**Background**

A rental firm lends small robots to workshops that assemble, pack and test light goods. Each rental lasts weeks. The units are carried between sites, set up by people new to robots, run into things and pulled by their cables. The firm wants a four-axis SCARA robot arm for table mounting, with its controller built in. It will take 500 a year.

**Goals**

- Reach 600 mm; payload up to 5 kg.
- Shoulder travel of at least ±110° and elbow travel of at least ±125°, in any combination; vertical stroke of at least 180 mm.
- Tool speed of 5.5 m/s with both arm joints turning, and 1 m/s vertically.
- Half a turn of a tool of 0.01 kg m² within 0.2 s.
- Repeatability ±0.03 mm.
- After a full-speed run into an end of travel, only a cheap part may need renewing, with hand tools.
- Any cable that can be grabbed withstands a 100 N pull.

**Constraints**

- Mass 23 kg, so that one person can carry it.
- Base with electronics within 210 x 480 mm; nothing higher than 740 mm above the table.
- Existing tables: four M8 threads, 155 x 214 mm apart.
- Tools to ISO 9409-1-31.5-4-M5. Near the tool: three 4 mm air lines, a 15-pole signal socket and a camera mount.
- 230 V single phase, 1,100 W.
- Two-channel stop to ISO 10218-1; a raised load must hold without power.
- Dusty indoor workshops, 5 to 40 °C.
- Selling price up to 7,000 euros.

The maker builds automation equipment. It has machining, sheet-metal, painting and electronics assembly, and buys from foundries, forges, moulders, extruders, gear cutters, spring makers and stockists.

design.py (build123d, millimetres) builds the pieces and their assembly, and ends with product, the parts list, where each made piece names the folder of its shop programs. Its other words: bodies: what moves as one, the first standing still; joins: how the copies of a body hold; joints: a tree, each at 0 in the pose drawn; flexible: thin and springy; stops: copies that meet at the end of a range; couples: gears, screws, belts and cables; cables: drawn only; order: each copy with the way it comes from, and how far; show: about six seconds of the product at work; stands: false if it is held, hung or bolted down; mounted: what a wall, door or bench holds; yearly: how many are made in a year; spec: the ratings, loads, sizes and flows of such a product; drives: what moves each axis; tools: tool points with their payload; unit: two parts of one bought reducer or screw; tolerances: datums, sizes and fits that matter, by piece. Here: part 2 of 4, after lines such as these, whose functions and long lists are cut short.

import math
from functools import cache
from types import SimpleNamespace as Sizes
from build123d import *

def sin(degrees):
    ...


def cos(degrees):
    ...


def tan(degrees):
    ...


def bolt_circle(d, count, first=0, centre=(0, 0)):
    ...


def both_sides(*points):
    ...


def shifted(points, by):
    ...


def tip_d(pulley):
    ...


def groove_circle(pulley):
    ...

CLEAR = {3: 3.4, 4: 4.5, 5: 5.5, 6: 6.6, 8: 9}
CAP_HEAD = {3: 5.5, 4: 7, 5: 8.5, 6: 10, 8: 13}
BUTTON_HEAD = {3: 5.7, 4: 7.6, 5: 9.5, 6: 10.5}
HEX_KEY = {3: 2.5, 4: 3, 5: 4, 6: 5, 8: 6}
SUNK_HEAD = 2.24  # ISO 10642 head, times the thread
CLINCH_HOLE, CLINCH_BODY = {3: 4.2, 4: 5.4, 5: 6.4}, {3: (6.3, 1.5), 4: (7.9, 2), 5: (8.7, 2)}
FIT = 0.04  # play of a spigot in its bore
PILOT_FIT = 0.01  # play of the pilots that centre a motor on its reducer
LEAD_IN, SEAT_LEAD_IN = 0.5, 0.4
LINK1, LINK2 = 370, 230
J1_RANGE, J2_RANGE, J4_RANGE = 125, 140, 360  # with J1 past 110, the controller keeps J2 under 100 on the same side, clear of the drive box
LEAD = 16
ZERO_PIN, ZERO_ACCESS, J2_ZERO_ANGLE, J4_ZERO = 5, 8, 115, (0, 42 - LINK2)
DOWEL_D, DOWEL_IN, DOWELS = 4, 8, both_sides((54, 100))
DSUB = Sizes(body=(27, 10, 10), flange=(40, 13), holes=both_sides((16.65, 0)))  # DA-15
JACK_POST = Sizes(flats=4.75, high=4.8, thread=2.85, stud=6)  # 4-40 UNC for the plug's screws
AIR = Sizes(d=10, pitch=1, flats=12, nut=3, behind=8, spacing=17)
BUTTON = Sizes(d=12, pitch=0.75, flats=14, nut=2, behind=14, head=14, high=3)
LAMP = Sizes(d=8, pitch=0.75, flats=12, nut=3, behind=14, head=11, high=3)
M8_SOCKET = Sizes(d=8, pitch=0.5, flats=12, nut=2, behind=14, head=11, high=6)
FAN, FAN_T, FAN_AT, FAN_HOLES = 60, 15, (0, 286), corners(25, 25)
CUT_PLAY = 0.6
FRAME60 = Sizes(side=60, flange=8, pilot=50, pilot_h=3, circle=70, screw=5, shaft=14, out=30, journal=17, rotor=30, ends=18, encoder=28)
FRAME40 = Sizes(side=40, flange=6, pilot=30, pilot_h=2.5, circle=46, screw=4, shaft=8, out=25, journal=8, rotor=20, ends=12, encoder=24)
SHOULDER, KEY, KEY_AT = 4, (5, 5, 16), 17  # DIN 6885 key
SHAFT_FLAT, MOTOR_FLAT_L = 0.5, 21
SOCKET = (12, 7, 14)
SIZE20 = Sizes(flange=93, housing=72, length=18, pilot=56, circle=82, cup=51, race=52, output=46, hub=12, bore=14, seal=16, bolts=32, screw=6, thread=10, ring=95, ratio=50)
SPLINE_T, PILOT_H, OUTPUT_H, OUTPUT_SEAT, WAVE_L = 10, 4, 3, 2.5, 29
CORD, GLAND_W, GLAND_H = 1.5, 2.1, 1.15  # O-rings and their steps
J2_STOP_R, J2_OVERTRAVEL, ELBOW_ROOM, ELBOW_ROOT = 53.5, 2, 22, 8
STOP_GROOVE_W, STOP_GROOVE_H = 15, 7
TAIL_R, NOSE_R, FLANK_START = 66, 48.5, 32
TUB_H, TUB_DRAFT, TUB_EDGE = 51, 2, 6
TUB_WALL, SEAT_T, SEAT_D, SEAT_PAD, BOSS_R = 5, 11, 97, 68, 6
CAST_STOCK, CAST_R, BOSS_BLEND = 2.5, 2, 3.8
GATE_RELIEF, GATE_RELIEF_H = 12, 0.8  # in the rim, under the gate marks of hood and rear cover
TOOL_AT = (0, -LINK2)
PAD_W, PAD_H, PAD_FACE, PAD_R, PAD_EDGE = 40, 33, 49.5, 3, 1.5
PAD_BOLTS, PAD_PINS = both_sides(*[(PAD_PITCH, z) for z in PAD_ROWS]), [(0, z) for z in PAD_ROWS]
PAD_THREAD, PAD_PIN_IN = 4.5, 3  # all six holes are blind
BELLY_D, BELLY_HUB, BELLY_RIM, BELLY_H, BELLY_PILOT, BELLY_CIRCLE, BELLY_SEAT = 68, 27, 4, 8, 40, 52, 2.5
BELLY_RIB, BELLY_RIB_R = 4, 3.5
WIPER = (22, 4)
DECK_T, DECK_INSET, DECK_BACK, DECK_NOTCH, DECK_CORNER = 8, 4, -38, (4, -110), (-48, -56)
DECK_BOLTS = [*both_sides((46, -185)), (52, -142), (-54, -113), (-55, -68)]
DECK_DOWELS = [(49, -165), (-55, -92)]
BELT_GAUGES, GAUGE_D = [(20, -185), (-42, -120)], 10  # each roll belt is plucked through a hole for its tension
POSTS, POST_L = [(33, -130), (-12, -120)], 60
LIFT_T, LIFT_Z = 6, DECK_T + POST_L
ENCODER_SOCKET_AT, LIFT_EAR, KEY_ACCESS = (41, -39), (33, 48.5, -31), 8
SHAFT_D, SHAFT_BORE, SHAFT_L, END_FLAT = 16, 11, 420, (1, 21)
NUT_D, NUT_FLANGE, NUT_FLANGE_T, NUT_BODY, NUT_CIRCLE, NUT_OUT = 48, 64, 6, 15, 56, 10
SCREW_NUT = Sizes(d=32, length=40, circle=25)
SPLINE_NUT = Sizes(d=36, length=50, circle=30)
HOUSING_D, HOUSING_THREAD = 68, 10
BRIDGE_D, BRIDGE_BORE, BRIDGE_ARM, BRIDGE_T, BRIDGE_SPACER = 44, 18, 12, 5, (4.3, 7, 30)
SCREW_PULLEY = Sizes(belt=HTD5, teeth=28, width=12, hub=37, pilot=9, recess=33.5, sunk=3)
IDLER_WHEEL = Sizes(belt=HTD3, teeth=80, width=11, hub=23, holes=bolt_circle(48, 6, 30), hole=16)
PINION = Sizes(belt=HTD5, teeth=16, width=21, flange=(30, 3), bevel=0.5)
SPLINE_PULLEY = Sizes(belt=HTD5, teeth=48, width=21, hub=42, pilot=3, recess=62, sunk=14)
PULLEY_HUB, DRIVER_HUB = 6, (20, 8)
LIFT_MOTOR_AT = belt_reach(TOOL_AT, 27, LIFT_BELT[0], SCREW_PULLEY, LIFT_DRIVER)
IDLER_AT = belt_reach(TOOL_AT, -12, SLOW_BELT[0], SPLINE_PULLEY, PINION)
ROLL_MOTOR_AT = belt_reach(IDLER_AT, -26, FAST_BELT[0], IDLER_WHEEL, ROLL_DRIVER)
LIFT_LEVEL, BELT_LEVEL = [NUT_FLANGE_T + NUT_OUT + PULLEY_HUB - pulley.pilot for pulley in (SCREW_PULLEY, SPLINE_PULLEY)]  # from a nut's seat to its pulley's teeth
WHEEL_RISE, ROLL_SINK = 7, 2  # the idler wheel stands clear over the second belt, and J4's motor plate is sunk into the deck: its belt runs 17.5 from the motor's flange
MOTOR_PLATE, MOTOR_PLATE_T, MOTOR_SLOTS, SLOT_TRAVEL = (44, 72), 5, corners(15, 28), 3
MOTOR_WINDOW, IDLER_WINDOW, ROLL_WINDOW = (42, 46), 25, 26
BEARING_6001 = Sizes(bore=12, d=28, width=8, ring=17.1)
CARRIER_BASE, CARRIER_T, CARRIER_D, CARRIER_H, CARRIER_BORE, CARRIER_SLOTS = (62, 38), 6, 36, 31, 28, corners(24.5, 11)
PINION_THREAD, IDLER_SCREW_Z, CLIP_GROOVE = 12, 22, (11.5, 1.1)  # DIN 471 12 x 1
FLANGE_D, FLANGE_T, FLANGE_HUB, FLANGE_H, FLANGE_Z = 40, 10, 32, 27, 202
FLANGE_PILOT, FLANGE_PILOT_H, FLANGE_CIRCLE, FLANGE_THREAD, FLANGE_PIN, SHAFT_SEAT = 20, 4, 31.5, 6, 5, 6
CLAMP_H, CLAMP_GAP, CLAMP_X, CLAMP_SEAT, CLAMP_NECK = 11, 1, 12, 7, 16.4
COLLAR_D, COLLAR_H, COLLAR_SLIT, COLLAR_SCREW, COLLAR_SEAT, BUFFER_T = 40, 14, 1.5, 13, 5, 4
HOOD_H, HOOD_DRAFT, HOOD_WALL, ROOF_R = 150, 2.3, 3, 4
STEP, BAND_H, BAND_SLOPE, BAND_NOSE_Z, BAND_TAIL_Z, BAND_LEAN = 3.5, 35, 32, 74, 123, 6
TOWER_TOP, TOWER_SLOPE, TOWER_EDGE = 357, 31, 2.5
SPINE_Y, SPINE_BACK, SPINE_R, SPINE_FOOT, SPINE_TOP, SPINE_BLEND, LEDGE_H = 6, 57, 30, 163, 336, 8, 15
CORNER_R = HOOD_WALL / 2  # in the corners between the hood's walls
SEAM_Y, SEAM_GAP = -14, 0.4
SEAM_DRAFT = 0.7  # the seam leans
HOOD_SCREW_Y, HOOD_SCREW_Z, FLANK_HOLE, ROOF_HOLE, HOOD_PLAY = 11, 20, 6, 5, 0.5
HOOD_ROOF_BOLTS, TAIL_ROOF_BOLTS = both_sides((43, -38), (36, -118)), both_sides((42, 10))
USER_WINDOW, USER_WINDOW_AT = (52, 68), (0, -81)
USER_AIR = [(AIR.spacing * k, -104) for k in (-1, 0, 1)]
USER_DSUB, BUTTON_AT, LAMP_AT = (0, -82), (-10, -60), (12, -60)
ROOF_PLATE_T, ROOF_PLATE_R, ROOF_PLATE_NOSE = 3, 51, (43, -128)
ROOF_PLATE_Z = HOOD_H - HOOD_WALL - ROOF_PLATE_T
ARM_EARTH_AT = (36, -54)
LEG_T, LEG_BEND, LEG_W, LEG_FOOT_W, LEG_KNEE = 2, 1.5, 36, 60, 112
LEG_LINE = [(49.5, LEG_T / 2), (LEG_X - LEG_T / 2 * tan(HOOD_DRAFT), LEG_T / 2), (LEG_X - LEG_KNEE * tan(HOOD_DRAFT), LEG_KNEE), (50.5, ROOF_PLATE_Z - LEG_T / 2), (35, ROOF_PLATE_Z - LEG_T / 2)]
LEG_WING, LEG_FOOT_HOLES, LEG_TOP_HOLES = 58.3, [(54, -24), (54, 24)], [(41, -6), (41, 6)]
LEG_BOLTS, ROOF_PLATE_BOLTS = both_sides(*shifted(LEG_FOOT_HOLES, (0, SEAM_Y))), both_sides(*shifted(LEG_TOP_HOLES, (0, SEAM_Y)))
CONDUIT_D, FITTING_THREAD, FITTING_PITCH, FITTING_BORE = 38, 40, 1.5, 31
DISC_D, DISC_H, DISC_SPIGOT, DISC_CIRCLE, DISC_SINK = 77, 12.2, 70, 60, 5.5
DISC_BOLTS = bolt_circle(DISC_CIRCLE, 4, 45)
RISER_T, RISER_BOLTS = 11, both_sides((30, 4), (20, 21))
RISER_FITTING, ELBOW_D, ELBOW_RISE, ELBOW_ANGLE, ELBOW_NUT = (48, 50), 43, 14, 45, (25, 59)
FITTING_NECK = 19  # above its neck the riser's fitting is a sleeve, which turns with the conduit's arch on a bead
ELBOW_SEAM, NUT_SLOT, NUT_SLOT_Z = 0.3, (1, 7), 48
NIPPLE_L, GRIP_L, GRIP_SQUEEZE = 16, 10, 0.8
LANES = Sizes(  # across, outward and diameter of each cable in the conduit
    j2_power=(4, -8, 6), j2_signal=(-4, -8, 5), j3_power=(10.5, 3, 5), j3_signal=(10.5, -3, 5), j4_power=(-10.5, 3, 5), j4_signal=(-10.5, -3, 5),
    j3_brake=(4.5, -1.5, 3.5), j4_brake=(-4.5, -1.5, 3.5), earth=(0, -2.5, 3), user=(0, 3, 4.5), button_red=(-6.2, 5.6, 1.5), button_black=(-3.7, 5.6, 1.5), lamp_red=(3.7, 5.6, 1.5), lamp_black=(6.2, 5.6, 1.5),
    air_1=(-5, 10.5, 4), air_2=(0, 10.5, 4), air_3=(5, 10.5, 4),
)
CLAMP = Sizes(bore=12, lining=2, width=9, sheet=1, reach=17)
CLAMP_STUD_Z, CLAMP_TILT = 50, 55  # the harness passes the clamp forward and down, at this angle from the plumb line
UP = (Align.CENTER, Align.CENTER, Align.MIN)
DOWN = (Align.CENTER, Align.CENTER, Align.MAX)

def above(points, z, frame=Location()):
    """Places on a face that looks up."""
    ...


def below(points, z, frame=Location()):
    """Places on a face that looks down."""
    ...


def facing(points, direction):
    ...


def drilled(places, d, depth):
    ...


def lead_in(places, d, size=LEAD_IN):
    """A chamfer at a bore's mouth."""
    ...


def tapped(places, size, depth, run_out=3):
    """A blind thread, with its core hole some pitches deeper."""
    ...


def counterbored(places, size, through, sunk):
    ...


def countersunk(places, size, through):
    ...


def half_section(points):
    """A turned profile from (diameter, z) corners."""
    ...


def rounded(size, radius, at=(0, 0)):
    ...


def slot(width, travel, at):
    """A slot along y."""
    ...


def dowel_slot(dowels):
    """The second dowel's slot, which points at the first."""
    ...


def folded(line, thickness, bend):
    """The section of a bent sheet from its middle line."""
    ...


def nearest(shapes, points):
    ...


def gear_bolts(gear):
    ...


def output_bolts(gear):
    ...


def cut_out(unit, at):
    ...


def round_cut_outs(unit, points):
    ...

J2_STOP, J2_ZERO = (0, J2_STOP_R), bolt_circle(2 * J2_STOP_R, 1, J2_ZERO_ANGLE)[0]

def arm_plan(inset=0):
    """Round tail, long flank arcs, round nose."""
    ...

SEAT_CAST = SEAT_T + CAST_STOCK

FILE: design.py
BELLY_BOLTS = bolt_circle(BELLY_CIRCLE, 4, 45, TOOL_AT)
PAD_PLANE = Plane((0, -LINK2 - PAD_FACE, 0), (1, 0, 0), (0, -cos(TUB_DRAFT), -sin(TUB_DRAFT)))


def stop_groove():
    """Its round ends meet the buffer squarely, just outside J2's range."""
    sweep = J2_RANGE + J2_OVERTRAVEL
    with BuildSketch() as groove:
        SlotArc(Edge.make_circle(J2_STOP_R, start_angle=90 - sweep, end_angle=90 + sweep), STOP_GROOVE_W)
    return groove.sketch


def gate_reliefs():
    """The one at the nose ends behind the pad; the one at the tail runs out, so that the rear cover slides off."""
    return [rounded((GATE_RELIEF, GATE_RELIEF), 2.5, (0, y)) for y in (GATE_RELIEF / 2 - LINK2 - NOSE_R, TAIL_R - TUB_WALL / 2)]


def camera_pad(top):
    """The flat pad on the nose, with rounded edges and its sides blended into the casting."""
    out = top * tan(TUB_DRAFT)
    with BuildPart() as pad:
        with BuildSketch(Plane.XY.offset(top)) as plan:
            add(rounded((PAD_W + 2 * out, 20 + 2 * out), PAD_R + out, (0, 10 - LINK2 - PAD_FACE)))
            with Locations(TOOL_AT):
                Circle(NOSE_R + out - 0.2)
            fillet(nearest(plan.vertices(), both_sides((PAD_W / 2, -LINK2 - math.sqrt(NOSE_R**2 - PAD_W**2 / 4)))), CAST_R - out)
        extrude(amount=-PAD_H - top, taper=TUB_DRAFT)
        fillet(pad.edges().group_by(Axis.Z)[0], PAD_EDGE)
    return pad.part


def floor_pad(r, high):
    """A round pad that blends into the casting's floor."""
    with BuildPart() as pad:
        with BuildSketch(Plane.XZ) as section:
            Polygon((0, -1), (r + 5, -1), (r + 5, 0), (r + 1, 0), (r, high), (0, high), align=None)
            fillet(nearest(section.vertices(), [(r + 1, 0)]), CAST_R)
        revolve(axis=Axis.Z)
    return pad.part


@cache
def tub(top=0, bottom=0):
    """The outer arm as cast, with stock on its rim and its underside."""
    floor, out = TUB_WALL - TUB_H, top * tan(TUB_DRAFT)
    with BuildPart() as room:
        with BuildSketch(Plane.XY.offset(top)):
            add(arm_plan(TUB_WALL - out))
            for x, y in DECK_BOLTS + DECK_DOWELS + LEG_BOLTS:
                add(Pos(x, y) * Rot(0, 0, -90 if x > 0 else 90) * slot(2 * (BOSS_R - out), 12, (0, 6)), mode=Mode.SUBTRACT)
            offset(amount=-BOSS_BLEND - out)
            offset(amount=BOSS_BLEND + out)
        extrude(amount=floor - top, taper=TUB_DRAFT)
        fillet(room.edges().group_by(Axis.Z)[0], CAST_R)
        add(Pos(0, 0, floor) * floor_pad(SEAT_PAD, SEAT_CAST - TUB_WALL), mode=Mode.SUBTRACT)
        pad_top = room.faces().filter_by(Plane.XY).sort_by(Axis.Z)[1]
        fillet(pad_top.edges().filter_by(lambda edge: math.hypot((edge @ 0.5).X, (edge @ 0.5).Y) < SEAT_PAD - 0.01), CAST_R)
    with BuildPart() as casting:
        extrude(Pos(0, 0, top) * arm_plan(-out), -TUB_H - top, taper=TUB_DRAFT)
        fillet(casting.edges().group_by(Axis.Z)[0], TUB_EDGE)
        if bottom:
            extrude(Pos(0, 0, 1 - TUB_H) * arm_plan(TUB_EDGE + 2), -bottom - 1, taper=TUB_DRAFT)
        add(camera_pad(top))
        add(room.part, mode=Mode.SUBTRACT)
    return casting.part


def make_outer_arm():
    seat = SEAT_T - TUB_H
    with BuildPart() as arm:
        add(tub())
        drilled(above([(0, 0)], 0), SEAT_D, -seat)
        drilled(above([(0, 0)], seat), SIZE20.housing, SEAT_T)
        lead_in(above([(0, 0)], seat), SIZE20.housing)
        drilled(above(gear_bolts(SIZE20), seat), 5, SEAT_T)
        drilled(below([TOOL_AT], -TUB_H), BELLY_PILOT, TUB_WALL)
        drilled(below(BELLY_BOLTS, -TUB_H), 3, TUB_WALL)
        extrude(Pos(0, 0, -TUB_H) * stop_groove(), STOP_GROOVE_H, mode=Mode.SUBTRACT)
        for relief in gate_reliefs():
            extrude(relief, -GATE_RELIEF_H, mode=Mode.SUBTRACT)
        tapped(above(DECK_BOLTS, 0), 5, 12)
        tapped(above(LEG_BOLTS, 0), 4, 10)
        drilled(above(DECK_DOWELS, 0), DOWEL_D, DOWEL_IN + 2)
        tapped(above(PAD_BOLTS, 0, PAD_PLANE.location), 4, PAD_THREAD, run_out=2)
        drilled(above(PAD_PINS, 0, PAD_PLANE.location), DOWEL_D, PAD_PIN_IN)
        drilled(below([J2_ZERO], -TUB_H), ZERO_PIN, SEAT_CAST)
        drilled(below([J4_ZERO], -TUB_H), ZERO_PIN, TUB_WALL)
    return arm.part


BELLY_PROFILE = [
    (SHAFT_D + 1, 3), (SHAFT_D + 1, WIPER[1] - 1 - BELLY_H), (WIPER[0], WIPER[1] - 1 - BELLY_H), (WIPER[0], -BELLY_H), (BELLY_HUB, -BELLY_H),
    (BELLY_D, -BELLY_RIM), (BELLY_D, 0), (BELLY_PILOT - 0.2, 0), (BELLY_PILOT - 0.2, 3 - LEAD_IN), (BELLY_PILOT - 1.2, 3),
]


def belly_bays():
    """The four bays between the boss's ribs."""
    with BuildSketch() as bays:
        Circle(BELLY_D / 2 + 2 * BELLY_RIB_R)
        Circle(BELLY_HUB / 2, mode=Mode.SUBTRACT)
        with PolarLocations(0, 2, angular_range=180):
            Rectangle(2 * BELLY_D, BELLY_RIB, mode=Mode.SUBTRACT)
        fillet(bays.vertices(), BELLY_RIB_R)
    return bays.sketch


def make_shaft_boss():
    with BuildPart() as boss:
        revolve(half_section(BELLY_PROFILE), Axis.Z)
        extrude(Pos(0, 0, -BELLY_SEAT) * belly_bays(), BELLY_H, dir=(0, 0, -1), mode=Mode.SUBTRACT)
        drilled(above(bolt_circle(BELLY_CIRCLE, 4, 45), 0), CLEAR[3], BELLY_SEAT)
    return boss.part


NUT_BOLTS = bolt_circle(NUT_CIRCLE, 6)
BRIDGE_BOLTS = NUT_BOLTS[1::2]
DECK_THREADS = shifted(CARRIER_SLOTS, IDLER_AT) + shifted(MOTOR_SLOTS, ROLL_MOTOR_AT)
LIFT_THREADS = shifted(MOTOR_SLOTS, LIFT_MOTOR_AT)
CARRIER_ACCESS = shifted(CARRIER_SLOTS[::2], IDLER_AT)  # a key reaches the carrier's two inner screws through the lift plate


def deck_outline():
    with BuildSketch() as outline:
        add(arm_plan(DECK_INSET))
        for point, x_side in (((-TAIL_R, DECK_BACK), Align.MIN), (DECK_NOTCH, Align.MIN), (DECK_CORNER, Align.MAX)):
            with Locations(point):
                Rectangle(LINK2, LINK2, align=(x_side, Align.MIN), mode=Mode.SUBTRACT)
        fillet(nearest(outline.vertices(), [DECK_NOTCH, DECK_CORNER]), 5.5)
        fillet(nearest(outline.vertices(), [(DECK_NOTCH[0], DECK_BACK), (DECK_CORNER[0], DECK_BACK)]), 3)
    return outline.sketch


def deck_windows():
    return [slot(IDLER_WINDOW, SLOT_TRAVEL, IDLER_AT), slot(ROLL_WINDOW, SLOT_TRAVEL, ROLL_MOTOR_AT)]


def roll_motor_seat():
    """The recess for J4's motor plate, open at the back for its travel."""
    return rounded((MOTOR_PLATE[0] + 1, MOTOR_PLATE[1] + 4 * SLOT_TRAVEL), 3.5, (ROLL_MOTOR_AT[0], ROLL_MOTOR_AT[1] + 1.5 * SLOT_TRAVEL))


def make_deck():
    with BuildPart() as deck:
        extrude(deck_outline(), DECK_T)
        extrude(Pos(0, 0, DECK_T) * roll_motor_seat(), -ROLL_SINK, mode=Mode.SUBTRACT)
        for window in deck_windows():
            extrude(window, DECK_T, mode=Mode.SUBTRACT)
        drilled(above([TOOL_AT], DECK_T), NUT_D, DECK_T)
        lead_in(below([TOOL_AT], 0), NUT_D)
        drilled(above(shifted(NUT_BOLTS, TOOL_AT), DECK_T), CLEAR[4], DECK_T)
        drilled(above(DECK_BOLTS, DECK_T), CLEAR[5], DECK_T)
        drilled(above(DECK_DOWELS[:1], DECK_T), DOWEL_D, DECK_T)
        extrude(dowel_slot(DECK_DOWELS), DECK_T, mode=Mode.SUBTRACT)
        drilled(above(DECK_THREADS, DECK_T), 4, DECK_T)
        drilled(above(POSTS, DECK_T), 5, DECK_T)
        drilled(above(BELT_GAUGES, DECK_T), GAUGE_D, DECK_T)
    return deck.part


HOUSING_PROFILE = [
    (NUT_D + 1, 0), (HOUSING_D - 1, 0), (HOUSING_D, LEAD_IN), (HOUSING_D, POST_L - LEAD_IN), (HOUSING_D - 1, POST_L),
    (NUT_D + 1, POST_L), (NUT_D, POST_L - LEAD_IN), (NUT_D, LEAD_IN),
]


def make_nut_housing():
    with BuildPart() as housing:
        revolve(half_section(HOUSING_PROFILE), Axis.Z)
        tapped(above(NUT_BOLTS, POST_L) + below(NUT_BOLTS, 0), 4, HOUSING_THREAD)
    return housing.part


def lift_outline():
    (x, y), (inner, outer, back) = LIFT_MOTOR_AT, LIFT_EAR
    with BuildSketch() as outline:
        with BuildLine():
            left, right = (-HOUSING_D / 2, -LINK2), (HOUSING_D / 2, -LINK2)
            ThreePointArc(left, (0, -LINK2 - HOUSING_D / 2), right)
            ear = [(outer, y + 39), (outer, back), (inner, back), (inner, y + 37)]
            FilletPolyline(right, (36, y - 65), (x + 27, y - 34), (x + 27, y + 25), *ear, (x - 27, y + 37), (x - 27, y - 24), (-22, y - 24), left, radius=6)
        make_face()
    return outline.sketch


def lift_window():
    with BuildSketch() as window:
        add(rounded(MOTOR_WINDOW, 4.5, LIFT_MOTOR_AT))
        add(rounded((SOCKET[0] + 6, 20), 4.5, (LIFT_MOTOR_AT[0], LIFT_MOTOR_AT[1] + 20)))
    return window.sketch


def make_lift_plate():
    with BuildPart() as plate:
        extrude(lift_outline(), LIFT_T)
        extrude(lift_window(), LIFT_T, mode=Mode.SUBTRACT)
        drilled(above([TOOL_AT], LIFT_T), NUT_D, LIFT_T)
        lead_in(above([TOOL_AT], LIFT_T), NUT_D)
        drilled(above(shifted(NUT_BOLTS, TOOL_AT), LIFT_T), CLEAR[4], LIFT_T)
        drilled(above(POSTS, LIFT_T), CLEAR[5], LIFT_T)
        drilled(above(LIFT_THREADS, LIFT_T), 4, LIFT_T)
        drilled(above(CARRIER_ACCESS, LIFT_T), KEY_ACCESS, LIFT_T)
        drilled(above([ENCODER_SOCKET_AT], LIFT_T), M8_SOCKET.d + 0.2, LIFT_T)
    return plate.part


def bridge_face():
    with BuildSketch() as face:
        Circle(BRIDGE_D / 2)
        with PolarLocations(NUT_CIRCLE / 4, 3, 60):
            SlotCenterToCenter(NUT_CIRCLE / 2, BRIDGE_ARM)
        fillet(face.vertices().filter_by(lambda v: abs(math.hypot(v.X, v.Y) - BRIDGE_D / 2) < 0.01), 3)
        Circle(BRIDGE_BORE / 2, mode=Mode.SUBTRACT)
        with Locations(*BRIDGE_BOLTS):
            Circle(CLEAR[4] / 2, mode=Mode.SUBTRACT)
    return face.sketch


def make_stop_bridge():
    """Stands still over the screw pulley, and takes the collar's buffer at the stroke's lower end."""
    with BuildPart() as bridge:
        extrude(bridge_face(), BRIDGE_T)
    return bridge.part


SMALL_MOTOR_BOLTS = bolt_circle(FRAME40.circle, 4, 45)


def motor_plate_face():
    with BuildSketch() as face:
        RectangleRounded(*MOTOR_PLATE, 3)
        Circle(FRAME40.pilot / 2 + 0.15, mode=Mode.SUBTRACT)
        for point in MOTOR_SLOTS:
            add(slot(CLEAR[4], SLOT_TRAVEL, point), mode=Mode.SUBTRACT)
    return face.sketch


def make_motor_plate():
    with BuildPart() as plate:
        extrude(motor_plate_face(), MOTOR_PLATE_T)
        drilled(above(SMALL_MOTOR_BOLTS, MOTOR_PLATE_T), FRAME40.screw, MOTOR_PLATE_T)
    return plate.part


def make_carrier():
    with BuildPart() as carrier:
        extrude(rounded(CARRIER_BASE, 4), CARRIER_T)
        Cylinder(CARRIER_D / 2, CARRIER_H, align=UP)
        drilled(below([(0, 0)], 0), BEARING_6001.d, CARRIER_BORE)
        lead_in(below([(0, 0)], 0), BEARING_6001.d)
        drilled(below([(0, 0)], 0), IDLER_WINDOW, CARRIER_H)
        for point in CARRIER_SLOTS:
            extrude(slot(CLEAR[4], SLOT_TRAVEL, point), CARRIER_T, mode=Mode.SUBTRACT)
    return carrier.part


SPACER_L = CARRIER_BORE - 2 * BEARING_6001.width - 0.1
SPACER_PROFILE, SLEEVE_PROFILE = [
    [(bore, 0), (d, 0), (d, SPACER_L), (bore, SPACER_L)] for bore, d in ((BEARING_6001.d - 4, BEARING_6001.d - 0.2), (BEARING_6001.bore + 0.1, BEARING_6001.ring - 1))
]


def make_bearing_spacer():
    """Between the idler bearings' outer rings, which slide in the carrier."""
    with BuildPart() as spacer:
        revolve(half_section(SPACER_PROFILE), Axis.Z)
    return spacer.part


def make_inner_ring_sleeve():
    """Between their inner rings, so that the press never pushes through the balls."""
    with BuildPart() as sleeve:
        revolve(half_section(SLEEVE_PROFILE), Axis.Z)
    return sleeve.part


def grooves(pulley):
    return bolt_circle(groove_circle(pulley), pulley.teeth)


def tooth_outline(pulley):
    """The HTD form: round gaps, which open through the tip radii into the outside circle."""
    with BuildSketch() as outline:
        Circle(tip_d(pulley) / 2)
        with Locations(*grooves(pulley)):
            Circle(pulley.belt.groove / 2, mode=Mode.SUBTRACT)
        fillet(outline.vertices().filter_by(lambda v: math.hypot(v.X, v.Y) > tip_d(pulley) / 2 - 0.01), pulley.belt.tip)
    return outline.sketch


def cut_teeth(pulley, z=0):
    """Cuts the tooth gaps from this height up."""
    with BuildSketch() as gaps:
        Circle(tip_d(pulley) / 2 + 1)
        add(tooth_outline(pulley), mode=Mode.SUBTRACT)
    extrude(Pos(0, 0, z) * gaps.sketch, pulley.width, mode=Mode.SUBTRACT)


def nut_pulley_profile(pulley, nut, rim):
    """Teeth from z = 0 up, hub below; rim is the diameter over the teeth."""
    seat, floor = pulley.pilot - PULLEY_HUB, pulley.width - pulley.sunk
    return [
        (SHAFT_D + 1, seat), (nut.d, seat), (nut.d, LEAD_IN - PULLEY_HUB), (nut.d + 1, -PULLEY_HUB), (pulley.hub, -PULLEY_HUB), (pulley.hub, 0),
        (rim, 0), (rim, pulley.width), (pulley.recess, pulley.width), (pulley.recess, floor), (SHAFT_D + 1, floor),
    ]


def nut_pulley(pulley, nut):
    with BuildPart() as wheel:
        revolve(half_section(nut_pulley_profile(pulley, nut, tip_d(pulley))), Axis.Z)
        cut_teeth(pulley)
        drilled(above(bolt_circle(nut.circle, 4, 45), pulley.width), CLEAR[4], pulley.width + PULLEY_HUB)
    return wheel.part


def pulley_screws(pulley, nut, level, seat):
    return above(bolt_circle(nut.circle, 4, 45), level + pulley.width - pulley.sunk, seat)


def make_screw_pulley():
    return nut_pulley(SCREW_PULLEY, SCREW_NUT)


def make_spline_pulley():
    return nut_pulley(SPLINE_PULLEY, SPLINE_NUT)


IDLER_HUB_H = BELT_LEVEL + DECK_T
CLIP_Z = IDLER_HUB_H + CARRIER_BORE
IDLER_SHAFT_D, PINION_FACE = BEARING_6001.bore, math.ceil(tip_d(PINION))


def idler_wheel_profile(rim):
    """Below the teeth, a bevelled boss is the second belt's upper flange."""
    bore, nose, flange, top = BEARING_6001.bore, BEARING_6001.ring - 1, PINION.flange[0], WHEEL_RISE + IDLER_WHEEL.width
    return [
        (bore + 1, 0), (PINION_FACE, 0), (flange, PINION.bevel), (flange, WHEEL_RISE), (rim, WHEEL_RISE), (rim, top), (IDLER_WHEEL.hub, top),
        (IDLER_WHEEL.hub, IDLER_HUB_H - 1), (nose, IDLER_HUB_H - 1), (nose, IDLER_HUB_H), (bore, IDLER_HUB_H), (bore, LEAD_IN),
    ]


def make_idler_wheel():
    with BuildPart() as wheel:
        revolve(half_section(idler_wheel_profile(tip_d(IDLER_WHEEL))), Axis.Z)
        cut_teeth(IDLER_WHEEL, WHEEL_RISE)
        drilled(below(IDLER_WHEEL.holes, WHEEL_RISE), IDLER_WHEEL.hole, IDLER_WHEEL.width)
        drilled(facing([(IDLER_WHEEL.hub / 2, 0, IDLER_SCREW_Z)], (1, 0, 0)), 5, IDLER_WHEEL.hub / 2)
    return wheel.part


def pinion_profile(rim):
    d, top = IDLER_SHAFT_D, CLIP_Z + 4
    return [
        (0, -PINION.width), (rim, -PINION.width), (rim, 0), (d, 0), (d, CLIP_Z), (CLIP_GROOVE[0], CLIP_Z), (CLIP_GROOVE[0], CLIP_Z + CLIP_GROOVE[1]),
        (d, CLIP_Z + CLIP_GROOVE[1]), (d, top - LEAD_IN), (d - 1, top), (0, top),
    ]


def make_pinion_shaft():
    with BuildPart() as shaft:
        revolve(half_section(pinion_profile(tip_d(PINION))), Axis.Z)
        cut_teeth(PINION, -PINION.width)
        tapped(below([(0, 0)], -PINION.width), 4, PINION_THREAD)
        with Locations((IDLER_SHAFT_D / 2 - SHAFT_FLAT, 0, IDLER_SCREW_Z)):
            Box(2, IDLER_SHAFT_D, 8, align=(Align.MIN, Align.CENTER, Align.CENTER), mode=Mode.SUBTRACT)
    return shaft.part


PINION_FLANGE_PROFILE = [(0, 0), (PINION_FACE, 0), (PINION.flange[0], PINION.bevel), PINION.flange, (0, PINION.flange[1])]


def make_pinion_flange():
    """The second roll belt's lower flange."""
    with BuildPart() as flange:
        revolve(half_section(PINION_FLANGE_PROFILE), Axis.Z)
        countersunk(above([(0, 0)], PINION.flange[1]), 4, PINION.flange[1])
    return flange.part


# Tool end

FLANGE_PROFILE = [
    (SHAFT_BORE + 1, FLANGE_PILOT_H), (FLANGE_PILOT, FLANGE_PILOT_H), (FLANGE_PILOT, LEAD_IN), (FLANGE_PILOT + 1, 0), (FLANGE_D - 1, 0), (FLANGE_D, LEAD_IN),
    (FLANGE_D, FLANGE_T - LEAD_IN), (FLANGE_D - 1, FLANGE_T), (FLANGE_HUB, FLANGE_T), (FLANGE_HUB, FLANGE_H), (SHAFT_D + 1, FLANGE_H),
    (SHAFT_D, FLANGE_H - LEAD_IN), (SHAFT_D, SHAFT_SEAT), (SHAFT_BORE + 1, SHAFT_SEAT),
]
CLAMP_Z = FLANGE_H - CLAMP_H / 2
FLANGE_BOLTS, FLANGE_PIN_AT = bolt_circle(FLANGE_CIRCLE, 4, 45), (0, FLANGE_CIRCLE / 2)


def make_tool_flange():
    with BuildPart() as flange:
        revolve(half_section(FLANGE_PROFILE), Axis.Z)
        with Locations((0, 0, FLANGE_H - CLAMP_H - CLAMP_GAP)):
            Box(FLANGE_D, FLANGE_D, FLANGE_H, align=(Align.CENTER, Align.MAX, Align.MIN), mode=Mode.SUBTRACT)
        drilled(facing([(x, 0, CLAMP_Z) for x in (CLAMP_X, -CLAMP_X)], (0, -1, 0)), 4, FLANGE_HUB / 2)
        drilled(facing([(0, FLANGE_HUB / 2, CLAMP_Z)], (0, 1, 0)), 5, FLANGE_HUB / 2)
        tapped(below(FLANGE_BOLTS, 0), 5, FLANGE_THREAD, run_out=2)
        drilled(below([FLANGE_PIN_AT], 0), FLANGE_PIN, FLANGE_THREAD + 1)
    return flange.part


def clamp_outline():
    with BuildSketch() as outline:
        Circle(FLANGE_HUB / 2)
        Circle(SHAFT_D / 2, mode=Mode.SUBTRACT)
        with Locations((0, -CLAMP_GAP)):
            Rectangle(FLANGE_D, FLANGE_D, align=(Align.CENTER, Align.MIN), mode=Mode.SUBTRACT)
        for side in (1, -1):
            with Locations((side * (CLAMP_NECK + FLANGE_D) / 2, -CLAMP_SEAT)):
                Rectangle(FLANGE_D, FLANGE_D, align=(Align.CENTER, Align.MAX), mode=Mode.SUBTRACT)
    return outline.sketch


def make_clamp_cap():
    with BuildPart() as cap:
        extrude(clamp_outline(), CLAMP_H / 2, both=True)
        drilled(facing([(x, -CLAMP_SEAT, 0) for x in (CLAMP_X, -CLAMP_X)], (0, -1, 0)), CLEAR[4], CLAMP_SEAT)
    return cap.part


COLLAR_PROFILE = [
    (SHAFT_D + 1, 0), (COLLAR_D - 1, 0), (COLLAR_D, LEAD_IN), (COLLAR_D, COLLAR_H - LEAD_IN), (COLLAR_D - 1, COLLAR_H),
    (SHAFT_D + 1, COLLAR_H), (SHAFT_D, COLLAR_H - LEAD_IN), (SHAFT_D, LEAD_IN),
]


def make_stop_collar():
    with BuildPart() as collar:
        revolve(half_section(COLLAR_PROFILE), Axis.Z)
        Box(COLLAR_D, COLLAR_SLIT, COLLAR_H, align=(Align.MIN, Align.CENTER, Align.MIN), mode=Mode.SUBTRACT)
        screw = facing([(COLLAR_SCREW, -COLLAR_D / 2, COLLAR_H / 2)], (0, -1, 0))
        counterbored(screw, 4, COLLAR_D / 2, COLLAR_D / 2 - COLLAR_SEAT)
        drilled(screw, 4, COLLAR_D)
    return collar.part


# Hood


def tower_plan(inset):
    """Round in front like the nose, with straight sides and a rounded back."""
    r, back = NOSE_R - inset, SPINE_BACK + STEP - inset - LINK2
    with BuildSketch() as plan:
        with BuildLine():
            ThreePointArc((-r, -LINK2), (0, -LINK2 - r), (r, -LINK2))
            FilletPolyline((r, -LINK2), (r, back), (-r, back), (-r, -LINK2), radius=SPINE_R + STEP - inset)
        make_face()
    return plan.sketch.face()


def drafted(plan, inset, low, high, angle=HOOD_DRAFT):
    return Solid.extrude_taper(Pos(0, 0, low) * plan(inset + low * tan(HOOD_DRAFT)), (0, 0, high - low), angle)


def free_form(solid):
    """The same solid with spline faces."""
    return solid.transform_geometry(Matrix())


def band_ring(height, wall):
    """A slanted ring on the bevel of the climbing band, this high above its lower crease."""
    edges = []
    for edge in arm_plan().outer_wire().order_edges():
        points = []
        for k in range(9):
            point, along = edge.position_at(k / 8), edge.tangent_at(k / 8)
            inward = Vector(-along.Y, along.X)
            if inward.dot(Vector(0, -LINK2 / 2) - point) < 0:
                inward = -inward
            z = BAND_NOSE_Z + (point.Y + LINK2) * tan(BAND_SLOPE) + height
            point += inward * (wall + STEP * height / BAND_H + z * tan(HOOD_DRAFT))
            points.append(Vector(point.X, point.Y, BAND_NOSE_Z + (point.Y + LINK2) * tan(BAND_SLOPE) + height))
        edges.append(Edge.make_spline(points, parameters=list(range(9))))
    return Wire(edges)


def hood_skirt(wall):
    """The lower hood: drafted flanks, bevelled by the band that climbs from the nose and runs level round the tail."""
    roof, low = HOOD_H - wall, -1 if wall else 0
    level = drafted(arm_plan, wall - (BAND_TAIL_Z + 3) * (tan(HOOD_DRAFT + BAND_LEAN) - tan(HOOD_DRAFT)), -3, roof, HOOD_DRAFT + BAND_LEAN)
    with BuildPart() as skirt:
        add(free_form(level))
        fillet(skirt.edges().group_by(Axis.Z)[-1], ROOF_R - 0.8 * wall)
        add(drafted(arm_plan, wall, low, roof + 5), mode=Mode.INTERSECT)
        add(Solid.make_loft([band_ring(-280, wall), band_ring(BAND_H + 20, wall)], ruled=True), mode=Mode.INTERSECT)
    return skirt.part


def hood_spine(wall):
    """The raised skin that runs round the tower's foot and up its back."""
    shift = 0.6 * wall
    front, foot, top = SPINE_Y + shift - LINK2, SPINE_FOOT - shift, SPINE_TOP
    turns = [((-LINK2 - 22, foot - 3), 40), ((front, foot + 16), 20), ((front, top), 14)]
    with BuildPart() as spine:
        with BuildSketch(Plane.YZ) as side:
            Polygon((-LINK2 - 60, 20), (front + 70, 20), (front + 70, top + 70 * tan(TOWER_SLOPE)), *[point for point, _ in turns[::-1]], (-LINK2 - 60, foot - 8), align=None)
            for point, radius in turns:
                fillet(nearest(side.vertices(), [point]), radius)
        extrude(amount=TAIL_R, both=True)
        add(free_form(drafted(tower_plan, wall + STEP - 0.4, 30, TOWER_TOP + 40)), mode=Mode.INTERSECT)
        chamfer(step_edges(spine.part), STEP + (0.9 if wall else 1.3))
        if wall:
            fillet(step_edges(spine.part), CORNER_R)
    return spine.part


def step_edges(spine):
    """The edges at which the spine's drafted skin ends, above the roof."""
    skins = lambda edge: sum(abs(face.normal_at(edge @ 0.5).Z - sin(HOOD_DRAFT)) < 1e-4 for face in spine.faces() if any(edge.is_same(other) for other in face.edges()))
    return [edge for edge in spine.edges() if edge.bounding_box().min.Z > HOOD_H - 10 and skins(edge) == 1]


@cache
def hood_skin(wall):
    """The whole hood as one solid; with a wall, the room inside it."""
    roof = HOOD_H - wall
    with BuildPart() as upper:
        with Locations((0, 8 - LINK2, roof)):
            Box(2 * TAIL_R + 28, 155, roof - 25, align=DOWN)
        add(drafted(tower_plan, wall + STEP - 1.6, roof, roof + LEDGE_H + 0.6 * wall, HOOD_DRAFT + 7))
        chamfer(upper.edges().group_by(Axis.Z)[-1], STEP + 0.5)
        fillet([edge for edge in upper.edges() if abs(edge.center().Z - roof) < 1e-6 and edge.length < 140], SPINE_BLEND + wall)
        add(hood_spine(wall))
        add(drafted(arm_plan, wall + STEP, 20, TOWER_TOP + 40), mode=Mode.INTERSECT)
        if wall:
            shoulders, ledge = [(x, 60 - LINK2, HOOD_H) for x in (TAIL_R, -TAIL_R)], (0, -LINK2 - NOSE_R, HOOD_H + LEDGE_H)
            fillet(nearest(upper.edges(), [*shoulders, ledge]), CORNER_R)
    with BuildPart() as tower:
        add(drafted(tower_plan, wall + 2 * STEP, roof - 10, TOWER_TOP + 50))
        split(bisect_by=Plane((0, -LINK2, TOWER_TOP - wall / cos(TOWER_SLOPE)), z_dir=(0, -tan(TOWER_SLOPE), 1)), keep=Keep.BOTTOM)
        rim = tower.faces().sort_by(Axis.Z)[-1].edges()
        if wall:
            fillet(rim, CORNER_R)
        else:
            chamfer(rim, TOWER_EDGE)
    with BuildPart() as skin:
        add(hood_skirt(wall))
        add(upper.part)
        add(tower.part)
        if not wall:
            mitres = [edge for edge in skin.edges() if edge.length < 5 and abs(edge.center().Z - HOOD_H - LEDGE_H + 2) < 1.5]
            fillet(skin.edges(Select.NEW) + mitres, CORNER_R)
    return skin.part


def flank_screws(y, inset=0):
    x = TAIL_R - inset * cos(HOOD_DRAFT) - HOOD_SCREW_Z * tan(HOOD_DRAFT)
    return [Location(Plane((side * x, y, HOOD_SCREW_Z - inset * sin(HOOD_DRAFT)), z_dir=(side * cos(HOOD_DRAFT), 0, sin(HOOD_DRAFT)))) for side in (1, -1)]


def hood_half(side):
    """The plane at the seam; what lies on its normal's side is the hood (side -1) or the rear cover (side 1)."""
    return Plane((0, SEAM_Y + side * SEAM_GAP / 2, HOOD_H / 2), z_dir=(0, side, side * tan(SEAM_DRAFT)))


def roof_openings(side):
    """The roof's openings: the hood lifts off past the conduit disc, and the rear cover slides out from under it."""
    with BuildPart() as plugs:
        with BuildSketch(Plane.XY.offset(HOOD_H - HOOD_WALL - 1)):
            with Locations(*(TAIL_ROOF_BOLTS if side > 0 else HOOD_ROOF_BOLTS)):
                Circle(ROOF_HOLE / 2)
            if side > 0:
                add(slot(DISC_SPIGOT + 2 * HOOD_PLAY, 40, (0, -20)))
            else:
                Circle(DISC_D / 2 + HOOD_PLAY)
                add(rounded(USER_WINDOW, 6, USER_WINDOW_AT))
        extrude(amount=HOOD_WALL + 2)
    return plugs.part


def hood_shell(side):
    with BuildPart() as shell:
        add(hood_skin(0))
        add(hood_skin(HOOD_WALL), mode=Mode.SUBTRACT)
        split(bisect_by=hood_half(side))
        add(roof_openings(side), mode=Mode.SUBTRACT)
        drilled(flank_screws(SEAM_Y + side * HOOD_SCREW_Y, -1), FLANK_HOLE, HOOD_WALL + 2)
    return shell.part


def make_hood():
    return hood_shell(-1)


def make_rear_cover():
    return hood_shell(1)


LEG_FACE = LEG_LINE[1][0] - (CLAMP_STUD_Z - LEG_T / 2) * tan(HOOD_DRAFT) - LEG_T / 2 / cos(HOOD_DRAFT)
LEG_STUD = Location(Plane((LEG_FACE, 0, CLAMP_STUD_Z), x_dir=(0, 1, 0), z_dir=(-cos(HOOD_DRAFT), 0, -sin(HOOD_DRAFT))))

def make_roof_leg():
    with BuildPart() as leg:
        extrude(folded(LEG_LINE, LEG_T, LEG_BEND), LEG_W / 2, dir=(0, 1, 0), both=True)
        with Locations((LEG_LINE[0][0], 0, 0)):
            Box(LEG_WING - LEG_LINE[0][0], LEG_FOOT_W, LEG_T, align=(Align.MIN, Align.CENTER, Align.MIN))
        drilled(above(LEG_FOOT_HOLES, LEG_T), CLEAR[4], LEG_T)
        drilled(above(LEG_TOP_HOLES, ROOF_PLATE_Z), CLINCH_HOLE[3], LEG_T)
        drilled([flank_screws(y)[0] for y in (HOOD_SCREW_Y, -HOOD_SCREW_Y)], CLINCH_HOLE[5], 8)
        drilled([LEG_STUD], 4, LEG_T)
    return leg.part


ROOF_NUTS, USER_DSUB_BOLTS = [*DISC_BOLTS, *HOOD_ROOF_BOLTS, *TAIL_ROOF_BOLTS], shifted(DSUB.holes, USER_DSUB)


def roof_plate_face():
    x, y = ROOF_PLATE_NOSE
    with BuildSketch() as face:
        with BuildLine():
            ThreePointArc((ROOF_PLATE_R, 0), (0, ROOF_PLATE_R), (-ROOF_PLATE_R, 0))
            FilletPolyline((-ROOF_PLATE_R, 0), (-ROOF_PLATE_R, y / 2), (-x, y), (x, y), (ROOF_PLATE_R, y / 2), (ROOF_PLATE_R, 0), radius=5)
        make_face()
        Circle(FITTING_THREAD / 2 + CUT_PLAY, mode=Mode.SUBTRACT)
        for unit, points in ((AIR, USER_AIR), (BUTTON, [BUTTON_AT]), (LAMP, [LAMP_AT])):
            add(round_cut_outs(unit, points), mode=Mode.SUBTRACT)
        add(cut_out(DSUB, USER_DSUB), mode=Mode.SUBTRACT)
    return face.sketch


def make_roof_plate():
    with BuildPart() as plate:
        extrude(roof_plate_face(), ROOF_PLATE_T)
        countersunk(above(ROOF_PLATE_BOLTS, ROOF_PLATE_T), 3, ROOF_PLATE_T)
        drilled(above(ROOF_NUTS, ROOF_PLATE_T), CLINCH_HOLE[4], ROOF_PLATE_T)
        drilled(above(USER_DSUB_BOLTS, ROOF_PLATE_T), 3, ROOF_PLATE_T)
        drilled(above([ARM_EARTH_AT], ROOF_PLATE_T), 4, ROOF_PLATE_T)
    return plate.part


DISC_NECK = HOOD_WALL + HOOD_PLAY
DISC_PROFILE = [(FITTING_THREAD, 0), (DISC_SPIGOT - 1, 0), (DISC_SPIGOT, LEAD_IN), (DISC_SPIGOT, DISC_NECK), (DISC_D, DISC_NECK), (DISC_D, DISC_H - LEAD_IN), (DISC_D - 1, DISC_H), (FITTING_THREAD, DISC_H)]


def make_conduit_disc():
    with BuildPart() as disc:
        revolve(half_section(DISC_PROFILE), Axis.Z)
        counterbored(above(DISC_BOLTS, DISC_H), 4, DISC_H, DISC_SINK)
    return disc.part


# Bought parts


def turned(points):
    with BuildPart() as part:
        revolve(half_section(points), Axis.Z)
    return part.part


def make_ring(bore, d, height):
    return turned([(bore, 0), (d, 0), (d, height), (bore, height)])


def socket_screw(head, d, length, top, key):
    with BuildPart() as screw:
        revolve(half_section([(0, -length), (0.78 * d, -length), (d, 0.11 * d - length), *head, (0, top)]), Axis.Z)
        with BuildSketch(Plane.XY.offset(top)):
            RegularPolygon(key / 2, 6, major_radius=False)
        extrude(amount=-0.35 * d, mode=Mode.SUBTRACT)
    return screw.part


@cache
def make_cap_screw(d, length):
    k = CAP_HEAD[d]
    return socket_screw([(d, 0), (k, 0), (k, 0.9 * d), (0.9 * k, d)], d, length, d, HEX_KEY[d])


@cache
def make_button_screw(d, length):
    k, h = BUTTON_HEAD[d], 0.55 * d
    return socket_screw([(d, 0), (k, 0), (k, 0.15 * h), (0.9 * k, 0.4 * h), (0.68 * k, 0.75 * h), (0.42 * k, h)], d, length, h, 0.55 * d)


@cache
def make_sunk_screw(d, length):
    return socket_screw([(d, -(SUNK_HEAD - 1) * d / 2), (SUNK_HEAD * d, 0)], d, length, 0, 0.65 * d)


@cache
def make_set_screw(d, length):
    return socket_screw([(d, 0)], d, length, 0, d / 2)


def make_stud():
    return turned([(0, 0), (4, 0), (4, 9.5), (3.1, 10), (0, 10)])


@cache
def make_hex_nut(d, flats, height):
    with BuildPart() as nut:
        with BuildSketch():
            RegularPolygon(flats / 2, 6, major_radius=False, rotation=30)
            Circle(d / 2, mode=Mode.SUBTRACT)
        extrude(amount=height)
    return nut.part


def panel_nut(unit):
    return make_hex_nut(unit.d, unit.flats, unit.nut)


def make_dowel():
    return turned([(0, 0), (3.2, 0), (DOWEL_D, 0.4), (DOWEL_D, 2 * DOWEL_IN - 0.4), (3.2, 2 * DOWEL_IN), (0, 2 * DOWEL_IN)])


@cache
def make_clinch_nut(size):
    d, height = CLINCH_BODY[size]
    return turned([(size, -0.9), (CLINCH_HOLE[size], -0.9), (CLINCH_HOLE[size], 0), (d, 0), (d, height), (size, height)])


def make_o_ring(bore):
    with BuildPart() as ring:
        Torus((bore + CORD) / 2, CORD / 2)
    return ring.part


def make_circlip():
    with BuildPart() as clip:
        add(make_ring(CLIP_GROOVE[0], 16, 1))
        Box(10, 2.5, 1, align=(Align.MIN, Align.CENTER, Align.MIN), mode=Mode.SUBTRACT)
    return clip.part


def make_key():
    with BuildPart() as key:
        Box(*KEY)
    return key.part


def make_jack_post():
    with BuildPart() as post:
        with BuildSketch():
            RegularPolygon(JACK_POST.flats / 2, 6, major_radius=False)
        extrude(amount=JACK_POST.high)
        Cylinder(1.5, JACK_POST.stud, align=DOWN)
        drilled(above([(0, 0)], JACK_POST.high), JACK_POST.thread, JACK_POST.high - 1)
    return post.part


def make_post():
    with BuildPart() as post:
        with BuildSketch():
            RegularPolygon(4, 6, major_radius=False)
        extrude(amount=POST_L)
        Cylinder(2.5, DECK_T, align=DOWN)
        drilled(above([(0, 0)], POST_L), 5, 12)
    return post.part


def motor_section(frame):
    """The square body, its corners relieved for the screws."""
    with BuildSketch() as section:
        Rectangle(frame.side, frame.side)
        with Locations(*bolt_circle(frame.circle + 5 * frame.screw / 2, 4, 45)):
            RectangleRounded(3.8 * frame.screw, 3.8 * frame.screw, frame.screw, mode=Mode.SUBTRACT)
    return section.sketch


def motor_socket(frame, x, z):
    with Locations((x, frame.side / 2 - 1, z)):
        Box(SOCKET[0], SOCKET[1] + 1, SOCKET[2], align=(Align.CENTER, Align.MIN, Align.CENTER))


def socket_x(frame):
    return 13 if frame is FRAME60 else 0


def motor_stator(frame, length):
    with BuildPart() as stator:
        extrude(motor_section(frame), -length)
        extrude(rounded((frame.side, frame.side), frame.screw), -frame.flange)
        Cylinder((frame.pilot - PILOT_FIT) / 2, frame.pilot_h, align=UP)
        motor_socket(frame, socket_x(frame), SOCKET[2] - length)
        drilled(above(bolt_circle(frame.circle, 4, 45), 0), CLEAR[frame.screw], frame.flange)
        drilled(above([(0, 0)], frame.pilot_h), frame.journal + 0.1, length + frame.pilot_h)
        drilled(above([(0, 0)], -frame.ends), frame.rotor + 0.8, length - 2 * frame.ends)
    return stator.part


def motor_rotor(frame, length):
    front, back = -frame.ends - 0.5, frame.ends - length + 0.5
    with BuildPart() as rotor:
        Cylinder(frame.shaft / 2, frame.out, align=UP)
        with Locations((0, 0, SHOULDER)):
            Cylinder(frame.journal / 2, length + SHOULDER - 1, align=DOWN)
        with Locations((0, 0, front)):
            Cylinder(frame.rotor / 2, front - back, align=DOWN)
        if frame is FRAME60:
            with Locations((frame.shaft / 2 - 0.5, 0, KEY_AT)):
                Box(*KEY, mode=Mode.SUBTRACT)
            drilled(above([(0, 0)], frame.out), 5, 12)
        else:
            with Locations((frame.shaft / 2 - SHAFT_FLAT, 0, frame.out)):
                Box(2, frame.shaft, MOTOR_FLAT_L, align=(Align.MIN, Align.CENTER, Align.MAX), mode=Mode.SUBTRACT)
    return rotor.part


def motor_tail(frame, length):
    """An encoder or a brake: a closed can with a socket of its own, hanging from z = 0."""
    with BuildPart() as can:
        extrude(motor_section(frame), -length)
        chamfer(can.edges().group_by(Axis.Z)[0], 0.8)
        motor_socket(frame, -socket_x(frame), -length / 2)
    return can.part


def circular_spline(gear):
    return turned([(gear.cup + 0.1, -SPLINE_T), (gear.flange, -SPLINE_T), (gear.flange, 0), (gear.pilot - PILOT_FIT, 0), (gear.pilot - PILOT_FIT, PILOT_H), (gear.cup + 0.1, PILOT_H)])


def make_circular_spline(gear):
    with BuildPart() as spline:
        add(circular_spline(gear))
        drilled(above(gear_bolts(gear), 0), CLEAR[5], SPLINE_T)
    return spline.part


def output_z(gear):
    return -SPLINE_T - gear.length - OUTPUT_H


def make_output_bearing(gear):
    """The outer ring of the crossed roller bearing, with its seal lip."""
    low, d = output_z(gear) + OUTPUT_H, gear.housing - FIT
    return turned([(gear.output + 0.1, low), (d - 1, low), (d, low + LEAD_IN), (d, -SPLINE_T), (gear.race + 0.1, -SPLINE_T), (gear.race + 0.1, low + 1.5), (gear.output + 0.1, low + 1.5)])


def make_flexspline(gear):
    """The thin cup on the bearing's inner ring, which is the output flange."""
    face, d = output_z(gear), gear.output - FIT
    hub, race = face + gear.hub, face + OUTPUT_H + 1.55
    with BuildPart() as cup:
        revolve(half_section([
            (gear.bore, face), (d - 1, face), (d, face + LEAD_IN), (d, race), (gear.race, race), (gear.race, hub), (gear.cup, hub), (gear.cup, 0),
            (gear.cup - 1.4, 0), (gear.cup - 1.4, hub), (gear.bore, hub),
        ]), Axis.Z)
        drilled(below(output_bolts(gear), face), gear.screw, gear.thread)
    return cup.part


def make_wave_generator(gear):
    """Hub, Oldham coupling and cam with its bearing, on the motor's shaft: z = 0 is the shaft's shoulder."""
    with BuildPart() as wave:
        revolve(half_section([(FRAME60.shaft, 0), (26, 0), (26, WAVE_L - 14), (34, WAVE_L - 14), (34, WAVE_L - 9), (gear.cup - 1.5, WAVE_L - 9), (gear.cup - 1.5, WAVE_L), (FRAME60.shaft, WAVE_L)]), Axis.Z)
        Box(FRAME60.shaft / 2 + 2.3, KEY[1], WAVE_L, align=(Align.MIN, Align.CENTER, Align.MIN), mode=Mode.SUBTRACT)
    return wave.part


def make_ball_shaft():
    """Hollow, with a flat at its tool end; the ball thread of 16 lead and the three straight grooves run out at the top, where the nuts go on."""
    r, plain = SHAFT_D / 2, 2 * LEAD
    with BuildPart() as turn:
        with BuildLine() as path:
            Helix(LEAD, LEAD, r + 0.4)
        with BuildSketch(Plane.XZ):
            with Locations((r + 0.4, 0)):
                Circle(1.3)
        sweep(path=path.line, is_frenet=True)
    with BuildPart() as shaft:
        revolve(half_section([(SHAFT_BORE, 0), (SHAFT_D - 1, 0), (SHAFT_D, LEAD_IN), (SHAFT_D, SHAFT_L - LEAD_IN), (SHAFT_D - 1, SHAFT_L), (SHAFT_BORE, SHAFT_L)]), Axis.Z)
        for k in range(math.ceil((SHAFT_L - plain) / LEAD)):
            add(Pos(0, 0, plain + k * LEAD) * Rot(0, 0, 30) * turn.part, mode=Mode.SUBTRACT, clean=False)
        drilled(above(bolt_circle(SHAFT_D + 1.2, 3, 90), SHAFT_L), 2.2, SHAFT_L - plain)
        with Locations((0, r - END_FLAT[0], 0)):
            Box(SHAFT_D, r, END_FLAT[1], align=(Align.CENTER, Align.MIN, Align.MIN), mode=Mode.SUBTRACT)
    return shaft.part


def make_nut_bearing(nut):
    """The outer ring of a nut's own bearing; its flange stands on z = 0, its body hangs below."""
    with BuildPart() as ring:
        revolve(half_section([(nut.d + 0.06, -NUT_BODY), (NUT_D - FIT - 1, -NUT_BODY), (NUT_D - FIT, LEAD_IN - NUT_BODY), (NUT_D - FIT, 0), (NUT_FLANGE, 0), (NUT_FLANGE, NUT_FLANGE_T), (nut.d + 0.06, NUT_FLANGE_T)]), Axis.Z)
        drilled(above(NUT_BOLTS, NUT_FLANGE_T), CLEAR[4], NUT_FLANGE_T)
        drilled(above([(0, 0)], 0), nut.d + 4.1, NUT_BODY - 6)
    return ring.part


def make_nut(nut):
    top, d = NUT_FLANGE_T + NUT_OUT, nut.d - FIT
    with BuildPart() as body:
        revolve(half_section([
            (SHAFT_D + 0.06, top - nut.length), (d, top - nut.length), (d, 6.05 - NUT_BODY), (nut.d + 4, 6.05 - NUT_BODY), (nut.d + 4, -0.05), (d, -0.05), (d, top), (SHAFT_D + 0.06, top),
        ]), Axis.Z)
        drilled(above(bolt_circle(nut.circle, 4, 45), top), 4, 7)
    return body.part


DRIVER_SCREW_Z = -1 - (DRIVER_HUB[1] - 1) / 2


def driver_pulley(pulley):
    """A flanged motor pulley: teeth from z = 0 up, hub below."""
    d, rim, w = tip_d(pulley), tip_d(pulley) + 5.5, pulley.width
    with BuildPart() as wheel:
        revolve(half_section([
            (FRAME40.shaft, -DRIVER_HUB[1]), (DRIVER_HUB[0], -DRIVER_HUB[1]), (DRIVER_HUB[0], -1), (rim, -1), (rim, 0), (d, 0), (d, w), (rim, w), (rim, w + 1), (FRAME40.shaft, w + 1),
        ]), Axis.Z)
        cut_teeth(pulley)
        drilled(facing([(DRIVER_HUB[0] / 2, 0, DRIVER_SCREW_Z)], (1, 0, 0)), 4, DRIVER_HUB[0] / 2)
    return wheel.part


def make_belt(a, at_a, b, at_b, width):
    """A closed belt on two pulleys, with its teeth along the free spans."""
    start, end, form = Vector(at_a), Vector(at_b), a.belt
    ra, rb, way = tip_d(a) / 2 + 0.02, tip_d(b) / 2 + 0.02, (end - start).normalized()
    normals = [way.rotate(Axis.Z, side * math.degrees(math.acos((ra - rb) / (end - start).length))) for side in (1, -1)]
    with BuildPart() as belt:
        with BuildSketch():
            for more, mode in ((form.back, Mode.ADD), (0, Mode.SUBTRACT)):
                with BuildLine():
                    on_a, on_b = [start + n * (ra + more) for n in normals], [end + n * (rb + more) for n in normals]
                    ThreePointArc(on_a[0], start - way * (ra + more), on_a[1])
                    ThreePointArc(on_b[0], end + way * (rb + more), on_b[1])
                    Line(on_a[0], on_b[0])
                    Line(on_a[1], on_b[1])
                make_face(mode=mode)
            for n in normals:
                p, q = start + n * ra, end + n * rb
                first, last = [math.sqrt(2 * r * form.depth) + form.pitch for r in (ra, rb)]
                with Locations(*[p + (q - p).normalized() * (first + k * form.pitch) - n * 0.2 for k in range(int(((q - p).length - first - last) / form.pitch) + 1)]):
                    Circle(0.45 * form.groove)
        extrude(amount=width)
    return belt.part


def make_riser_fitting():
    neck = RISER_FITTING[0] - 4
    return turned([
        (FITTING_BORE, -RISER_T + 1), (FITTING_THREAD, -RISER_T + 1), (FITTING_THREAD, 0), (neck, 0), (neck, FITTING_NECK),
        (36, FITTING_NECK), (36, FITTING_NECK + 1.5), (38, FITTING_NECK + 1.5), (38, FITTING_NECK + 3), (FITTING_BORE, FITTING_NECK + 3),
    ])


def make_fitting_sleeve():
    """The turning part of the riser's fitting, which holds the conduit's end."""
    d, h = RISER_FITTING[0], RISER_FITTING[1] - FITTING_NECK
    return turned([
        (36.1, 0.05), (d, 0.05), (d, h - 1), (d - 2, h), (CONDUIT_D + 0.6, h), (CONDUIT_D + 0.6, 5), (FITTING_BORE, 5),
        (FITTING_BORE, 3.05), (38.1, 3.05), (38.1, 1.45), (36.1, 1.45),
    ])


def make_swivel_nipple():
    return turned([(FITTING_BORE, 1.5 - NIPPLE_L), (FITTING_BORE + 3, -NIPPLE_L), (FITTING_THREAD, -NIPPLE_L), (FITTING_THREAD, 0), (ELBOW_D + 4, 0), (ELBOW_D + 4, 1.5), (36, 1.5), (36, 3), (38, 3), (38, 4.5), (FITTING_BORE, 4.5)])


def make_cable_grip():
    """A rubber insert that holds each cable where it enters the conduit."""
    with BuildPart() as grip:
        Cylinder((FITTING_BORE + GRIP_SQUEEZE) / 2, GRIP_L)
        for x, y, d in vars(LANES).values():
            drilled(above([(x, y)], GRIP_L / 2), d, GRIP_L)
    return grip.part


CLAMP_R = CLAMP.bore / 2 + CLAMP.lining + CLAMP.sheet


def make_cable_clamp():
    """A lined loop along y, whose two tabs lie on z = 0 round the stud."""
    with BuildPart() as clamp:
        with BuildSketch(Plane.XZ):
            with Locations((-CLAMP.width / 2, 0)):
                Rectangle(CLAMP.reach + CLAMP.width / 2, 2 * CLAMP.sheet, align=Align.MIN)
            with Locations((CLAMP.reach, CLAMP_R + 0.1)):
                Circle(CLAMP_R)
                Circle(CLAMP.bore / 2, mode=Mode.SUBTRACT)
        extrude(amount=CLAMP.width / 2, both=True)
        drilled(above([(0, 0)], 2 * CLAMP.sheet), 4.3, 2 * CLAMP.sheet)
    return clamp.part


ELBOW_MOUTH = Pos(0, 0, ELBOW_RISE) * Rot(-ELBOW_ANGLE, 0, 0)


def make_swivel_elbow():
    with BuildPart() as elbow:
        with BuildLine() as path:
            FilletPolyline((0, 0, 0), ELBOW_MOUTH.position, (ELBOW_MOUTH * Pos(0, 0, ELBOW_NUT[0])).position, radius=ELBOW_D / 2 + 1)
        with BuildSketch():
            Circle(ELBOW_D / 2)
            Circle(FITTING_BORE / 2, mode=Mode.SUBTRACT)
        sweep(path=path.line)
        bend = path.edges().filter_by(GeomType.CIRCLE)[0]
        with Locations(Plane(bend.position_at(0.5), z_dir=bend.tangent_at(0.5))):
            Torus(ELBOW_D / 2, ELBOW_SEAM, mode=Mode.SUBTRACT)
        revolve(half_section([(0, -5), (ELBOW_D + 4, -5), (ELBOW_D + 4, 1.55), (36.1, 1.55), (36.1, 2.95), (38.1, 2.95), (38.1, 4.55), (0, 4.55)]), Axis.Z, mode=Mode.SUBTRACT)
    return elbow.part


def make_elbow_nut():
    start, end = ELBOW_NUT
    with BuildPart() as nut:
        with BuildSketch(Plane.XY.offset(start)):
            RegularPolygon(23, 8, major_radius=False, rotation=22.5)
        extrude(amount=end - start)
        revolve(half_section([(FITTING_BORE, start), (45, start), (49, start + 2), (49, end - 10), (45.6, end - 8), (45.6, end - 1), (43.6, end), (CONDUIT_D + 0.6, end), (CONDUIT_D + 0.6, start + 12), (FITTING_BORE, start + 12)]), Axis.Z, mode=Mode.INTERSECT)
        with Locations((0, 0, NUT_SLOT_Z)):
            with PolarLocations(23, 4, 45):
                Box(3, *NUT_SLOT, mode=Mode.SUBTRACT)
    return nut.part


def make_air_fitting():
    with BuildPart() as fitting:
        revolve(half_section([(4.2, -AIR.behind), (AIR.d, -AIR.behind), (AIR.d, 0), (10, 8), (7, 8), (7, 9.5), (10, 9.5), (10, 11), (4.2, 11)]), Axis.Z)
        with BuildSketch():
            RegularPolygon(AIR.flats / 2, 6, major_radius=False, rotation=30)
            Circle(2.1, mode=Mode.SUBTRACT)
        extrude(amount=6)
    return fitting.part


def panel_round(unit):
    """A round panel part with a threaded barrel and a hollow face."""
    thread, behind, head, high = unit.d, unit.behind, unit.head, unit.high
    return turned([(0, -behind), (thread, -behind), (thread, 0), (head, 0), (head, high - 0.5), (head - 1, high), (head - 4, high), (head - 4, high / 2), (0, high / 2)])


def panel_box(unit, flange, mouth, mouth_h):
    """A flanged panel part; its mouth stands out, or is sunk if its height is negative."""
    with BuildPart() as box:
        extrude(rounded(unit.body[:2], 1.5), -unit.body[2])
        extrude(rounded(unit.flange, 2), flange)
        extrude(Pos(0, 0, flange) * mouth, mouth_h, mode=Mode.ADD if mouth_h > 0 else Mode.SUBTRACT)
        drilled(above(unit.holes, flange), CLEAR[3], flange)
    return box.part


def make_fan():
    with BuildPart() as fan:
        extrude(rounded((FAN, FAN), 4), FAN_T)
        drilled(above([(0, 0)], FAN_T), FAN - 3, FAN_T)
        Cylinder(13, FAN_T - 1, align=UP)
        with PolarLocations(20, 4):
            Box(18, 3, 2, align=UP)
        with Locations((0, 0, 8)):
            with PolarLocations(19.5, 7):
                Box(16, 11, 1, rotation=(40, 0, 0))
        drilled(above(FAN_HOLES, FAN_T), CLEAR[3], FAN_T)
        drilled(above(FAN_HOLES, FAN_T), 9, FAN_T - 5)
    return fan.part


def cased_unit(unit):
    """A closed electrical unit with tapped holes in its base."""
    with BuildPart() as case:
        Box(*unit.size, align=UP)
        chamfer(case.edges().group_by(Axis.Z)[-1], 1.5)
        drilled(below(unit.holes, 0), 3, 6)
    return case.part


def make_ring_lug():
    with BuildPart() as lug:
        Cylinder(4, 0.8, align=UP)
        Box(13, 4, 0.8, align=(Align.MIN, Align.CENTER, Align.MIN))
        drilled(above([(0, 0)], 0.8), 4.3, 0.8)
    return lug.part
